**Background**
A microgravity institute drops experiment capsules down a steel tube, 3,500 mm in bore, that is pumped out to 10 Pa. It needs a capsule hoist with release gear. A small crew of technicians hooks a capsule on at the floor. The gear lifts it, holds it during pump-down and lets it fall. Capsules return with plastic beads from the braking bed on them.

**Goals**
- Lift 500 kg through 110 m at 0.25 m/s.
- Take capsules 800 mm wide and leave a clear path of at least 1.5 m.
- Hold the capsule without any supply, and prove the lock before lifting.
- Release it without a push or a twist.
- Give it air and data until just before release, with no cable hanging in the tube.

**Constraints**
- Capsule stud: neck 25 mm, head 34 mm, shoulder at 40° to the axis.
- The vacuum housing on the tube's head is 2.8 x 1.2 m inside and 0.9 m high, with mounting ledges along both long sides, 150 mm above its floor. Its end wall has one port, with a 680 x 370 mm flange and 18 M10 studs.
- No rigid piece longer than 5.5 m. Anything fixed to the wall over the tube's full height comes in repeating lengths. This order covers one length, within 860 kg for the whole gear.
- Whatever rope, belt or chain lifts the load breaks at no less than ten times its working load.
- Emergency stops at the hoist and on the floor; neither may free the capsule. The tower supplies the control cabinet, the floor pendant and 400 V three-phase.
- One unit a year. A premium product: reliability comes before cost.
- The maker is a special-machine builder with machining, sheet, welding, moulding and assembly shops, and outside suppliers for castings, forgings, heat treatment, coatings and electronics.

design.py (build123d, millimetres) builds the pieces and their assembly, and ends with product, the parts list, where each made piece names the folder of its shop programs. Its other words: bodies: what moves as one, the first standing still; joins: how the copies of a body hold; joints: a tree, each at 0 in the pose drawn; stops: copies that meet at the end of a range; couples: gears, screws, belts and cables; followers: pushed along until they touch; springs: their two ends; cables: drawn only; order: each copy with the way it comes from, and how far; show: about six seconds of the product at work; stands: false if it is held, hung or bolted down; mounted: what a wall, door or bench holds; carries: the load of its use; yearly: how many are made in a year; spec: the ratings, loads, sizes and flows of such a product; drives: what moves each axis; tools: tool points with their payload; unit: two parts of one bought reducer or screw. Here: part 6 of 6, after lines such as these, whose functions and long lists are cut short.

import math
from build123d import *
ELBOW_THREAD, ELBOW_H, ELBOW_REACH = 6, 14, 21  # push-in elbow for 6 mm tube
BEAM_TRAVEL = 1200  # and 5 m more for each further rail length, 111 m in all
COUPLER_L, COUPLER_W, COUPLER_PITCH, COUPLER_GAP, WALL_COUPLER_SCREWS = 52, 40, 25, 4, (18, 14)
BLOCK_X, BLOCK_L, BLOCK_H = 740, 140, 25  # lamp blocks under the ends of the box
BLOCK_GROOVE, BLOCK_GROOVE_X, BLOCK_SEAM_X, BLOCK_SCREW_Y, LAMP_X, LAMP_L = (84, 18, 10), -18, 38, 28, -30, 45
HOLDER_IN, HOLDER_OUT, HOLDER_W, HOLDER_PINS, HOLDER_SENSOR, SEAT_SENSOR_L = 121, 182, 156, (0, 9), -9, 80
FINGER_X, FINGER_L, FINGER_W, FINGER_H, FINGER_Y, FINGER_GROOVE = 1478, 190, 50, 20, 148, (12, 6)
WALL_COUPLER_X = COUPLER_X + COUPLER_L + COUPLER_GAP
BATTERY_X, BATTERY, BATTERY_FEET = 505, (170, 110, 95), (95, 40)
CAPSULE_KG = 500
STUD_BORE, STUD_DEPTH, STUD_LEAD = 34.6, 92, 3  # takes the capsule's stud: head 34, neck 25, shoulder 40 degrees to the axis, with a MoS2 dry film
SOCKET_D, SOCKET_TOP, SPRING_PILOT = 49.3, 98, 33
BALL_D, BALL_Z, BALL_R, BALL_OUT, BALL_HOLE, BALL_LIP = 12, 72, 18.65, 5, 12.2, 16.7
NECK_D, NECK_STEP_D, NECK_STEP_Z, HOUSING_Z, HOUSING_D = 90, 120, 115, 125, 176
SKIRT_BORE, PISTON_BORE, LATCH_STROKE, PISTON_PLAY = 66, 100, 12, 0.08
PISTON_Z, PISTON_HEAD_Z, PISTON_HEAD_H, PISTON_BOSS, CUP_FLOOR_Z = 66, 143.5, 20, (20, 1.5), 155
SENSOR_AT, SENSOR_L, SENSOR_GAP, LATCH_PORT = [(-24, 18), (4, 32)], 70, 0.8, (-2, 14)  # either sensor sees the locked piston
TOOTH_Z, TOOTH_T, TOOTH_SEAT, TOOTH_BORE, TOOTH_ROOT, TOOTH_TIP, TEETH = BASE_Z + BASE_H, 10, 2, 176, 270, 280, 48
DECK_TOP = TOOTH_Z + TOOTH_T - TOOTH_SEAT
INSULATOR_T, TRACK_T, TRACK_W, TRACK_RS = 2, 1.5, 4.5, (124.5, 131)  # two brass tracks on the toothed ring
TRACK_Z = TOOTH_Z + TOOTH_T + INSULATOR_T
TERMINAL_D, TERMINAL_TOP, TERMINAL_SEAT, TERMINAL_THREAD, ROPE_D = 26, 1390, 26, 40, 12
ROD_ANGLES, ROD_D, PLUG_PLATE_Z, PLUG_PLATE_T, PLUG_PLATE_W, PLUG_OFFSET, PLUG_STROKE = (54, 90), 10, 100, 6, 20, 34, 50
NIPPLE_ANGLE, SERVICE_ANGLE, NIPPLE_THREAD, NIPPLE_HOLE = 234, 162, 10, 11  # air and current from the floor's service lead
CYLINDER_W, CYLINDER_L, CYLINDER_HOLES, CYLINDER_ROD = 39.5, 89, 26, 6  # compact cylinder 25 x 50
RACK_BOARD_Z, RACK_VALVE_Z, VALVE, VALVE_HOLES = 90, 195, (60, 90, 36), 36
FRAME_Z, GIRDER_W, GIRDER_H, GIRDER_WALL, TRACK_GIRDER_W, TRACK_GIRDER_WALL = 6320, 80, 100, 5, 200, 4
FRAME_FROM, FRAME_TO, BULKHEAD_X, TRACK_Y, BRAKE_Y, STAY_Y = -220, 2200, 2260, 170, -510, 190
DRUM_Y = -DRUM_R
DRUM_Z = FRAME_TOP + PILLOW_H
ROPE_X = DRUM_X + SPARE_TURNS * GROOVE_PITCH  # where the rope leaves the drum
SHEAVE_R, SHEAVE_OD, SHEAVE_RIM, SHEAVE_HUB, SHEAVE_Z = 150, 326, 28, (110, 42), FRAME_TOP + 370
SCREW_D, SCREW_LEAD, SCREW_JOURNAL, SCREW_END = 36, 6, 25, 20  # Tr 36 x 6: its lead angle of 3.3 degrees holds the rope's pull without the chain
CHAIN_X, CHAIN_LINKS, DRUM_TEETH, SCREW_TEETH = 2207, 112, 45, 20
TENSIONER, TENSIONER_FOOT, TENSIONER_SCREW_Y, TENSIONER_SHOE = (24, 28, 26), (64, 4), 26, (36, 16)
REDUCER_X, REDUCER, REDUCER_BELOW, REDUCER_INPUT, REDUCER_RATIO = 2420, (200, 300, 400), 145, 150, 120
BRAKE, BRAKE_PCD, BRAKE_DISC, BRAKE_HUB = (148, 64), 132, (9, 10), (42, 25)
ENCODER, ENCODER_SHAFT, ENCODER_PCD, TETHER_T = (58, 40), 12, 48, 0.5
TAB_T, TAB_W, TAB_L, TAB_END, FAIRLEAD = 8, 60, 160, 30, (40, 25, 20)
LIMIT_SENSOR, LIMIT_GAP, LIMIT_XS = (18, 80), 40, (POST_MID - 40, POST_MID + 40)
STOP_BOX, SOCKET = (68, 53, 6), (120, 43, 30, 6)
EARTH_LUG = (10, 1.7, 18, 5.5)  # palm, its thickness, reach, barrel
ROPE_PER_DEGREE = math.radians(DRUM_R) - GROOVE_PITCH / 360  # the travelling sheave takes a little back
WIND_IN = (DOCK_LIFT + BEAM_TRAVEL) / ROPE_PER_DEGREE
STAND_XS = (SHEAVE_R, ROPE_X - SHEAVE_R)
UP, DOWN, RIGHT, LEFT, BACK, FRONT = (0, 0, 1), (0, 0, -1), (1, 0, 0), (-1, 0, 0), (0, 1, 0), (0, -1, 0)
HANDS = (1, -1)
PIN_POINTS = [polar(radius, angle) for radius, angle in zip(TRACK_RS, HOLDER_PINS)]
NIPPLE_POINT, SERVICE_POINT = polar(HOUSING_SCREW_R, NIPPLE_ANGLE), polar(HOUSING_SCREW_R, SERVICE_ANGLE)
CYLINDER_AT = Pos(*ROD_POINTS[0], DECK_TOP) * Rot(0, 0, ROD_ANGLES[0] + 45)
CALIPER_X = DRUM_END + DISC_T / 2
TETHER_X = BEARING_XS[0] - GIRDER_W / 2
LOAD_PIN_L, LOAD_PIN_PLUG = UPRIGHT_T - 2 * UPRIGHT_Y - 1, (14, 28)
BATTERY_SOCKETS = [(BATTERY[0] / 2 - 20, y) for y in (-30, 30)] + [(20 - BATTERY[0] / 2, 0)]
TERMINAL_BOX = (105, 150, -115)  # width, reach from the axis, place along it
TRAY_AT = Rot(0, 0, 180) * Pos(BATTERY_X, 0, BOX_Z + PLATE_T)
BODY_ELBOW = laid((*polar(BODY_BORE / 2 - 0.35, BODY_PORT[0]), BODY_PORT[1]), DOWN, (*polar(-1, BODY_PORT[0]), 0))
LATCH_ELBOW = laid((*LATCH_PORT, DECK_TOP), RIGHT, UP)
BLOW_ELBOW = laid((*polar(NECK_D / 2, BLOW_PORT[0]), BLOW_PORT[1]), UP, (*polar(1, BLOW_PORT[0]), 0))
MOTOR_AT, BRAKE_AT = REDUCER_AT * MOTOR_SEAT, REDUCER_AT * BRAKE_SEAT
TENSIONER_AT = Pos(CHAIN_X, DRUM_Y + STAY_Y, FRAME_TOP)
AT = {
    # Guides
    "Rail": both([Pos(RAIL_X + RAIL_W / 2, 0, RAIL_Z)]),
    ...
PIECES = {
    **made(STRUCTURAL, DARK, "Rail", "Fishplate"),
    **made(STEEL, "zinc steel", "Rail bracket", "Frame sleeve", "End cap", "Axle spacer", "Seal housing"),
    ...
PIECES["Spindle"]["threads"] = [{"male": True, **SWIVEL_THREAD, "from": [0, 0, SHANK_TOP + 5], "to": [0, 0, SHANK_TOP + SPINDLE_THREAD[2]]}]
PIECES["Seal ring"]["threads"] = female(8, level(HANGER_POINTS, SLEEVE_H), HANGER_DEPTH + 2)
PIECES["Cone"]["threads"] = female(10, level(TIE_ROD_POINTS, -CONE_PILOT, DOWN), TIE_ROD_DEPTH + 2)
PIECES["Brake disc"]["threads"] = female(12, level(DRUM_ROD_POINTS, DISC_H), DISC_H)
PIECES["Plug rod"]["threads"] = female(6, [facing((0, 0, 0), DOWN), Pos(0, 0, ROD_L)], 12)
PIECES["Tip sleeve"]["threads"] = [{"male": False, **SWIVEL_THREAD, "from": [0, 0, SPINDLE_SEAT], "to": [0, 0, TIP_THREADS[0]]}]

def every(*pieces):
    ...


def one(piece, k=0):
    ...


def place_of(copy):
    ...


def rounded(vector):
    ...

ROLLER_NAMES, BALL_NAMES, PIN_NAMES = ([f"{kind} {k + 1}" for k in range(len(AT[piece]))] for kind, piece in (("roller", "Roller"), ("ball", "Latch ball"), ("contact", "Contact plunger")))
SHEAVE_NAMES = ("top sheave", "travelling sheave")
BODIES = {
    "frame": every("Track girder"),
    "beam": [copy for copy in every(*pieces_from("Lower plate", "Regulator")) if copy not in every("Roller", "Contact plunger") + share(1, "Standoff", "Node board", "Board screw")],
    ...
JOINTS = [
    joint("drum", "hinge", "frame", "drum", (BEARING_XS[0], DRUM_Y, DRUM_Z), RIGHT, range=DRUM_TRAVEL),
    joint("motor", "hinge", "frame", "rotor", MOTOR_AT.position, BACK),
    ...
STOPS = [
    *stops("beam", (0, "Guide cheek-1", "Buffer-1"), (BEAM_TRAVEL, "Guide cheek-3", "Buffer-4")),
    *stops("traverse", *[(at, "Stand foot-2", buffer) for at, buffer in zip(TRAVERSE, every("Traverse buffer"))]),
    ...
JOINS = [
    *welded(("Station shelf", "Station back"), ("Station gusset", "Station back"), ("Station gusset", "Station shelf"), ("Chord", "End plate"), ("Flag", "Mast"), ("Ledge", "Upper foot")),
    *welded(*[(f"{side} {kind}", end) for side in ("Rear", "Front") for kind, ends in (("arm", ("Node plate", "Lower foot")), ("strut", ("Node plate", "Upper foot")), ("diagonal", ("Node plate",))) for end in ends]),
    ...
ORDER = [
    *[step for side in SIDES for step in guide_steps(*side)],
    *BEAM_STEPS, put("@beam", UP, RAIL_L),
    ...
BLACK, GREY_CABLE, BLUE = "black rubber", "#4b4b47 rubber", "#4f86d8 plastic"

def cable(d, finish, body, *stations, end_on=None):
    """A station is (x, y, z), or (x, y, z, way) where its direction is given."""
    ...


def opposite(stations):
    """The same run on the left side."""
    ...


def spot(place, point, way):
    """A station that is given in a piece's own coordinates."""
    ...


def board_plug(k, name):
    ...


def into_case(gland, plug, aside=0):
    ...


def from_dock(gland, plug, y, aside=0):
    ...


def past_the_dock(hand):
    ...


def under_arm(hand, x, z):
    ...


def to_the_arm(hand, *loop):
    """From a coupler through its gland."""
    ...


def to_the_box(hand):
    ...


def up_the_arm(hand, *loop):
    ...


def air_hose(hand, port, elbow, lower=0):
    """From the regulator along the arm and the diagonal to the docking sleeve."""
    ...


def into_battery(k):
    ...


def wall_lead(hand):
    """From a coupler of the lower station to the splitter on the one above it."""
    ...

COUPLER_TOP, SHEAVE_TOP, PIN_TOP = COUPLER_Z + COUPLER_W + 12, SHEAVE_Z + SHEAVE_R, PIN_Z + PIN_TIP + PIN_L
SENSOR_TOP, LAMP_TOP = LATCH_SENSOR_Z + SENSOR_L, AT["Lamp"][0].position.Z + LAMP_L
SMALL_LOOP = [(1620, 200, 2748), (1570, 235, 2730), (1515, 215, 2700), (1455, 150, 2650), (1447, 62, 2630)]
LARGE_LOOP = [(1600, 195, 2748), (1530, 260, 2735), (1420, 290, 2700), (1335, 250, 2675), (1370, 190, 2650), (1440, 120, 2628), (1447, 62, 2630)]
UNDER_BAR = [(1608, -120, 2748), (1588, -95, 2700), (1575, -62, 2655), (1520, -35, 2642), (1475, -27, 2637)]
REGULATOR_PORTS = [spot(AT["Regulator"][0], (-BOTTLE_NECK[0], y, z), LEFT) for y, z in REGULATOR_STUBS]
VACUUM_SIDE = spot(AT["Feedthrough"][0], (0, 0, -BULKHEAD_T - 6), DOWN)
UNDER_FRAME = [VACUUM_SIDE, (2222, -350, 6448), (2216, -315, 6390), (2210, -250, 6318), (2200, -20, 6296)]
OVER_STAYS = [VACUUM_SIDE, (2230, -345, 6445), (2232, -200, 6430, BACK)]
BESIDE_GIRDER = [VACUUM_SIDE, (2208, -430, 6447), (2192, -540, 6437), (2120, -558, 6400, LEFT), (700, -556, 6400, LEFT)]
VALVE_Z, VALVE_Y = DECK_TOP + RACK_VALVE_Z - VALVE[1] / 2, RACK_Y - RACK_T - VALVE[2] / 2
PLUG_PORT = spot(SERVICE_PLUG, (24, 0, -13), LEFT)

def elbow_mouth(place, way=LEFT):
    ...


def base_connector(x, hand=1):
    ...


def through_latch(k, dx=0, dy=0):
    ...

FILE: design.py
# Supply rails and what hangs on them. The control cabinet and its pendant on the floor are left out; its cable plugs into the base connector.
#   400 V three-phase, 16 A, from the cabinet's inverter behind two contactors: motor (6.6 A, 10 A peak), 4 x 2.5 mm2 with earth. The frame has its own earth screw.
#   24 V, 10 A, from the cabinet: motor brake (1.7 A) and caliper (2.5 A), each on a safety relay's output; motor and drum encoders (60 mA) on the inverter's
#     and the safety controller's inputs; two limit sensors, the load pin and the tensioner's switch on safety inputs; the wall couplers (40 W; those of the left wall by the tube's own feedthrough).
#   The load pin stops the winch on overload, on a slack rope, and when the beam's weight goes missing between the stations.
#   The stop button's two contacts, in series with those of the pendant's stop, drop both contactors, both brake relays and the enable line.
#   Enable, 24 V, from the safety relay to the front right wall coupler of the top station (of the lower one only by a service key), and from the beam's coupler straight to the dump valve (0.13 A).
#     No board lies in this line. Without it the dump valve shuts the bottle off and vents the head, so neither the latch nor the plug can move: on a stop, and everywhere between the stations.
#   24 V, 5 A fuse, from the beam's battery, which the left couplers charge: the beam's node board, and from it the air valve (0.13 A), two lamps (0.04 A each),
#     the seat sensor, the dump valve's position switch, the data link through the rear right coupler, and the two contact pins.
#   24 V, 1 A, from the contact pins through the head's two tracks, or from the service socket: the head's node board, and from it four valves (0.08 A each), two latch sensors and the service plug.
#     The latch valve is switched in both leads, from two pins.
#   Air from the bottle: 7.5 bar to the sleeve's seals, then 6 bar to the gallery and the valve block, and from it the latch, the blow-out, the plug cylinder and the service plug.
#   On the floor the crew plugs the pendant's service lead into the nipple and the socket, behind the same stop. It blows the socket out and opens the latch;
#     the winch may lift only once both sensors have shown it locked. Without air the spring keeps it locked.
# Cables and hoses are tied to the frame and the truss every 300 mm; the ties are not drawn
CABLES = [
    {"d": ROPE_D, "finish": "#3a302b steel", "through": [
        ["drum", [ROPE_X, 0, DRUM_Z], UP], ["traverse", [ROPE_X, 0, SHEAVE_Z], UP], ["traverse", [STAND_XS[1], 0, SHEAVE_TOP], LEFT], ["frame", [STAND_XS[0], 0, SHEAVE_TOP], LEFT],
        ["frame", [0, 0, SHEAVE_Z], DOWN], ["frame", [0, 0, FRAME_Z - TAB_T], DOWN], ["rope end", [0, 0, TERMINAL_TOP], DOWN]]},
    # Winch: earth, motor, stop button, feedthrough, brake, motor encoder; caliper, drum encoder, load pin, tensioner, limit sensors, data and enable couplers
    cable(3.5, "#7fae2c rubber", "frame", base_connector(30), (2286, -140, 6360), spot(AT["Earth lug"][0], (EARTH_LUG[2], 0, EARTH_LUG[3] / 2), LEFT)),
    cable(10, BLACK, "frame", base_connector(-22), (2306, -290, 6374), (2308, -460, 6385), (2308, -520, 6450), (2308, -522, 6620), (2318, -510, 6740),
          spot(MOTOR_AT, (-TERMINAL_BOX[0] / 2, 25 - TERMINAL_BOX[1], TERMINAL_BOX[2]), RIGHT)),
    cable(6, BLACK, "frame", base_connector(-38), (2295, -285, 6360), (2295, -415, 6375), (2295, -455, 6425), spot(AT["Stop box"][0], (0, -STOP_BOX[0] / 2, 18), BACK)),
    cable(8, BLACK, "frame", base_connector(-5), (2304, -270, 6388), (2312, -360, 6402), (2345, -384, 6435), spot(AT["Feedthrough"][0], (0, 0, 22), DOWN)),

    cable(6, BLACK, "frame", base_connector(15, -1), (2305, -150, 6260), (2350, -60, 6290), (2420, -12, 6400), spot(BRAKE_AT, (0, BRAKE[0] / 2, 40), FRONT)),
    cable(6, BLACK, "frame", base_connector(32, -1), (2305, -136, 6266), (2355, -45, 6295), (2425, 35, 6400), spot(AT["Encoder"][1], (0, ENCODER[0] / 2, 25), FRONT)),
    cable(6, BLACK, "frame", VACUUM_SIDE, (2210, -420, 6490), (2170, -490, 6570), (CALIPER_X + 38, BRAKE_Y, 6590, LEFT)),
    cable(6, BLACK, "frame", *BESIDE_GIRDER, (590, -545, 6440), (545, -400, 6475), (TETHER_X - 25, DRUM_Y - ENCODER[0] / 2, DRUM_Z, BACK)),
    cable(5, BLACK, "frame", *OVER_STAYS, (2232, 110, 6427, BACK), (2170, TRACK_Y, 6427, LEFT), (520, TRACK_Y, 6427, LEFT), (435, 250, 6427, BACK), (380, 290, 6460), (200, 275, 6600), (150, 160, 6730),
          spot(AT["Load pin"][0], (0, 0, -LOAD_PIN_PLUG[1]), UP)),
    cable(4, BLACK, "frame", *OVER_STAYS, (2215, -85, 6432), spot(TENSIONER_AT, (0, -TENSIONER[1] / 2, 13), BACK)),
    *[cable(5, BLACK, "frame", *UNDER_FRAME, (2120, 50, 6298, LEFT), (1750, 50, 6385, LEFT), (x + 40, 25, 6390), spot(place, (0, 0, LIMIT_SENSOR[1]), DOWN)) for x, place in zip(LIMIT_XS, AT["Limit sensor"])],
    *[cable(6, GREY_CABLE, "frame", *UNDER_FRAME, (2000, 70, 6280), (1820, hand * 120, 6230), (1735, hand * FINGER_Y, 6100, DOWN), (1735, hand * FINGER_Y, 4100, DOWN),
            (WALL_COUPLER_X + COUPLER_PITCH / 2, hand * FINGER_Y, COUPLER_TOP + BEAM_TRAVEL, DOWN)) for hand in HANDS],
    *[cable(6, GREY_CABLE, "frame", *run) for hand in HANDS for run in (wall_lead(hand), opposite(wall_lead(hand)))],
    # Beam: data coupler, enable coupler, dump valve's switch, left couplers, lamps, air valve, battery, contact pins, seat sensor, air to the gallery and to the seals
    cable(6, GREY_CABLE, "beam", *up_the_arm(1, *LARGE_LOOP), (700, 58, 3655), *into_case(7, "bus 2")),
    cable(6, GREY_CABLE, "beam", *to_the_arm(-1, *UNDER_BAR), under_arm(-1, 1290, 3009), (1240, -22, 3060), (1210, -14, 3130), (1215, -12, 3205), (*REGULATOR_PORTS[3][:3], RIGHT)),
    cable(6, GREY_CABLE, "beam", REGULATOR_PORTS[3], (1200, -14, 3215), (1140, -18, 3190), (1100, -36, 3215), under_arm(-1, 1050, 3300), *to_the_box(-1), (700, -48, 3655), *into_case(4, "sensor 2")),
    cable(6, GREY_CABLE, "beam", *opposite(up_the_arm(1, *SMALL_LOOP)), *into_battery(1)),
    cable(6, GREY_CABLE, "beam", *opposite(up_the_arm(-1, *UNDER_BAR)), *into_battery(0)),
    cable(5, BLACK, "beam", (BLOCK_X + LAMP_X, 0, LAMP_TOP, UP), *into_case(5, "valves")),
    cable(5, BLACK, "beam", (-BLOCK_X - LAMP_X, 0, LAMP_TOP, UP), (-690, 8, 3698), (-640, 58, 3728), (-580, 74, 3736), (-420, 86, 3740), *past_the_dock(1), *from_dock(3, "valves", 62)),
    cable(5, BLACK, "beam", REGULATOR_PORTS[0], (1200, 22, 3250), (1120, 34, 3285), (850, 58, 3575), (770, 56, 3618), (730, 50, 3638), (692, 32, 3665), *into_case(6, "valves")),
    cable(6, BLACK, "beam", spot(TRAY_AT, (*BATTERY_SOCKETS[2], BATTERY[2] + 12), UP), (-405, -20, 3808), *past_the_dock(-1), *from_dock(0, "supply", -60)),
    *[cable(3, BLACK, "beam", (x, y, PIN_TOP, UP), (x + 30, y, PIN_TOP + 20), *from_dock(1, "dock", -10 - 2 * hand, -1.6 * hand)) for hand, (x, y) in zip(HANDS, PIN_POINTS)],
    cable(5, BLACK, "beam", spot(AT["Seat sensor"][0], (0, 0, SEAT_SENSOR_L), UP), (170, 10, 3800), *from_dock(2, "sensor 1", 25)),
    *[cable(6, BLACK, "beam", *air_hose(*run)) for run in ((-1, 1, 0), (1, 2, 2), (1, 2, 1, 6))],
    # Head: tracks, service socket, latch sensors, valves, service plug; air to the valves, the latch, the cylinder, the blow-out, the nipple and the service plug
    *[cable(1.5, BLACK, "head", (-radius, 2 * hand, TRACK_Z - 1, RIGHT), (-118, 2 * hand, TOOTH_Z + 4), (-109, 2 * hand, TOOTH_Z + 4), (-103, 2 * hand, DECK_TOP + 4), (-75, 25, 265), (5, 30, 285),
            board_plug(1, "dock")) for radius, hand in zip(TRACK_RS, HANDS)],
    *[cable(3, BLACK, "head", *[(SERVICE_POINT[0] + dx, SERVICE_POINT[1], z, UP) for z in (HOUSING_Z + NIPPLE_THREAD, DECK_TOP + 5)], *run, board_plug(1, plug))
      for dx, run, plug in ((1.6, [(-52, 42, 258), (5, 50, 270), (23, 34, 286)], "supply"), (-1.6, [(-62, 38, 290), (-35, 38, 325)], "bus 2"))],
    cable(4, BLACK, "head", (*SENSOR_AT[0], SENSOR_TOP, UP), (-18, 35, 285), (5, 36, 316), board_plug(1, "sensor 1")),
    cable(4, BLACK, "head", (*SENSOR_AT[1], SENSOR_TOP, UP), (0, 44, 300), (10, 38, 330), board_plug(1, "sensor 2")),
    cable(4, BLACK, "head", (-22, VALVE_Y, VALVE_Z, DOWN), (-45, -26, 340), (-58, 2, 318), (-44, 28, 298), board_plug(1, "valves")),
    cable(4, BLUE, "head", (*board_plug(1, "bus 1")[:3], BACK), (-8, 42, 340), (45, 25, 345), (70, -15, 290), *through_latch(1, 2, 4), (76, -20, 62), (80, -2, 52), (76, 6, 80), PLUG_PORT, end_on="plug"),
    cable(6, BLUE, "head", elbow_mouth(BODY_ELBOW, RIGHT), (20, 45, 520), (10, -8, 503), (0, VALVE_Y, VALVE_Z + VALVE[1], DOWN)),
    cable(6, BLUE, "head", (22, VALVE_Y, VALVE_Z, DOWN), (38, -30, 325), (60, -18, 275), (54, 8, 242), elbow_mouth(LATCH_ELBOW)),
    *[cable(4, BLUE, "head", (VALVE[0] / 2, VALVE_Y, VALVE_Z + 15 + 10 * k, RIGHT), (62, -15, 360 + 10 * k), (90, 10, DECK_TOP + z + 40), (86, 52, DECK_TOP + z + 6),
            spot(CYLINDER_AT, (0, -CYLINDER_W / 2, z), BACK)) for k, z in enumerate((8, CYLINDER_L - 8))],
    cable(6, BLUE, "head", (-6, VALVE_Y, VALVE_Z, DOWN), (0, -64, 300), *through_latch(0), elbow_mouth(BLOW_ELBOW)),
    cable(6, BLUE, "head", (-14, VALVE_Y, VALVE_Z, DOWN), (-30, -50, 300), (*NIPPLE_POINT, DECK_TOP + 5, DOWN), (*NIPPLE_POINT, HOUSING_Z + NIPPLE_THREAD, DOWN)),
    cable(6, BLUE, "head", (8, VALVE_Y, VALVE_Z, DOWN), (52, -36, 295), *through_latch(1, -2, -3), (66, -34, 66), (72, -12, 46), (74, -2, 76), PLUG_PORT, end_on="plug"),
]
SHEAVE_TURN = WIND_IN * ROPE_PER_DEGREE / math.radians(SHEAVE_R)

product = {
    "name": "Capsule hoist and release gear of a drop tower",
    "yearly": 1,
    "pieces": PIECES,
    "bodies": BODIES,
    "joins": JOINS,
    "joints": JOINTS,
    "stops": STOPS,
    "couples": [
        {"follows": "motor", "drive": "drum", "ratio": REDUCER_RATIO, "between": ["Reducer input-1", "Reducer output-1"], "unit": True},
        {"follows": "screw", "drive": "drum", "ratio": DRUM_TEETH / SCREW_TEETH, "between": ["Screw sprocket-1", "Drum sprocket-1"], "belt": "Chain-1"},
        {"follows": "traverse", "drive": "screw", "ratio": SCREW_LEAD / 360, "between": ["Lead nut-1", "Lead screw-1"], "unit": True, "left": True},
        {"follows": "hoist", "drive": "drum", "ratio": ROPE_PER_DEGREE, "drum": "Drum segment-1"},
        *[{"follows": name, "drive": "beam", "between": [roller, one("Rail", place_of(roller).position.X < 0)], "friction": True} for name, roller in zip(ROLLER_NAMES, every("Roller"))],
    ],
    "followers": [
        {"joint": "beam", "between": ["Dock ring-1", "Flange-1"], "toward": -1},
        *[{"joint": name, "between": [one("Contact plunger", k), track], "toward": -1} for k, (name, track) in enumerate(zip(PIN_NAMES, every("Inner track", "Outer track")))],
    ],
    "springs": [{"copy": "Latch spring-1", "from": ["head", [0, 0, SOCKET_TOP]], "to": ["piston", [0, 0, CUP_FLOOR_Z]]}],
    "cables": CABLES,
    "order": ORDER,
    "drives": [
        {"joint": "drum", "by": ["Motor-1", "Motor rotor-1"], "rated": 2200, "peak": 2700, "speed": 72, "brake": True},  # 20 N m x 120 x 0.92; 0.25 m/s on the rope
        {"joint": "latch", "by": ["Latch housing-1", "Piston-1"], "rated": 3500, "peak": 4100, "speed": 300},  # 6 bar on the 100 mm piston, less its spring
        {"joint": "plug", "by": ["Plug cylinder-1", "Cylinder rod-1"], "rated": 247, "peak": 295, "speed": 100},
    ],
    "tools": [{"on": "Nose-1", "at": [0, 0, 0], "payload_kg": CAPSULE_KG}],
    "show": [
        {"move": {"drum": -WIND_IN, "swivel": 40, **dict.fromkeys(SHEAVE_NAMES, SHEAVE_TURN)}, "seconds": 3},  # the rope turns the sheaves, and its twist the swivel
        {"move": {"plug": PLUG_STROKE}, "seconds": 0.5},
        {"move": {"plug": 0}, "seconds": 0.5},
        {"move": {"latch": LATCH_STROKE}, "seconds": 0.3},
        {"move": dict.fromkeys(BALL_NAMES, BALL_OUT), "seconds": 0.2},  # the falling capsule's stud pushes the balls out
        {"move": dict.fromkeys(BALL_NAMES, 0), "seconds": 0.2},  # the returning piston's ramp pushes them in
        {"move": {"latch": 0}, "seconds": 0.2},
        {"move": dict.fromkeys(("drum", "swivel", *SHEAVE_NAMES), 0), "seconds": 2},
    ],
    "carries": [{"on": ["Nose-1"], "newtons": round(9.81 * CAPSULE_KG)}],
    "spec": {
        "grams": 860000,
        "flows": [{"of": "air", "bar": 6, "in": rounded((BLOW_ELBOW * Pos(ELBOW_REACH - 2, 0, ELBOW_H)).position), "out": [0, 0, STUD_LEAD], "bore": 3}],
    },
    "stands": False,
    "mounted": every("Rail bracket", "Station back", "Coupler seat", "Track girder", "Brake girder"),  # on the curved wall and the head of the tower's tube
}
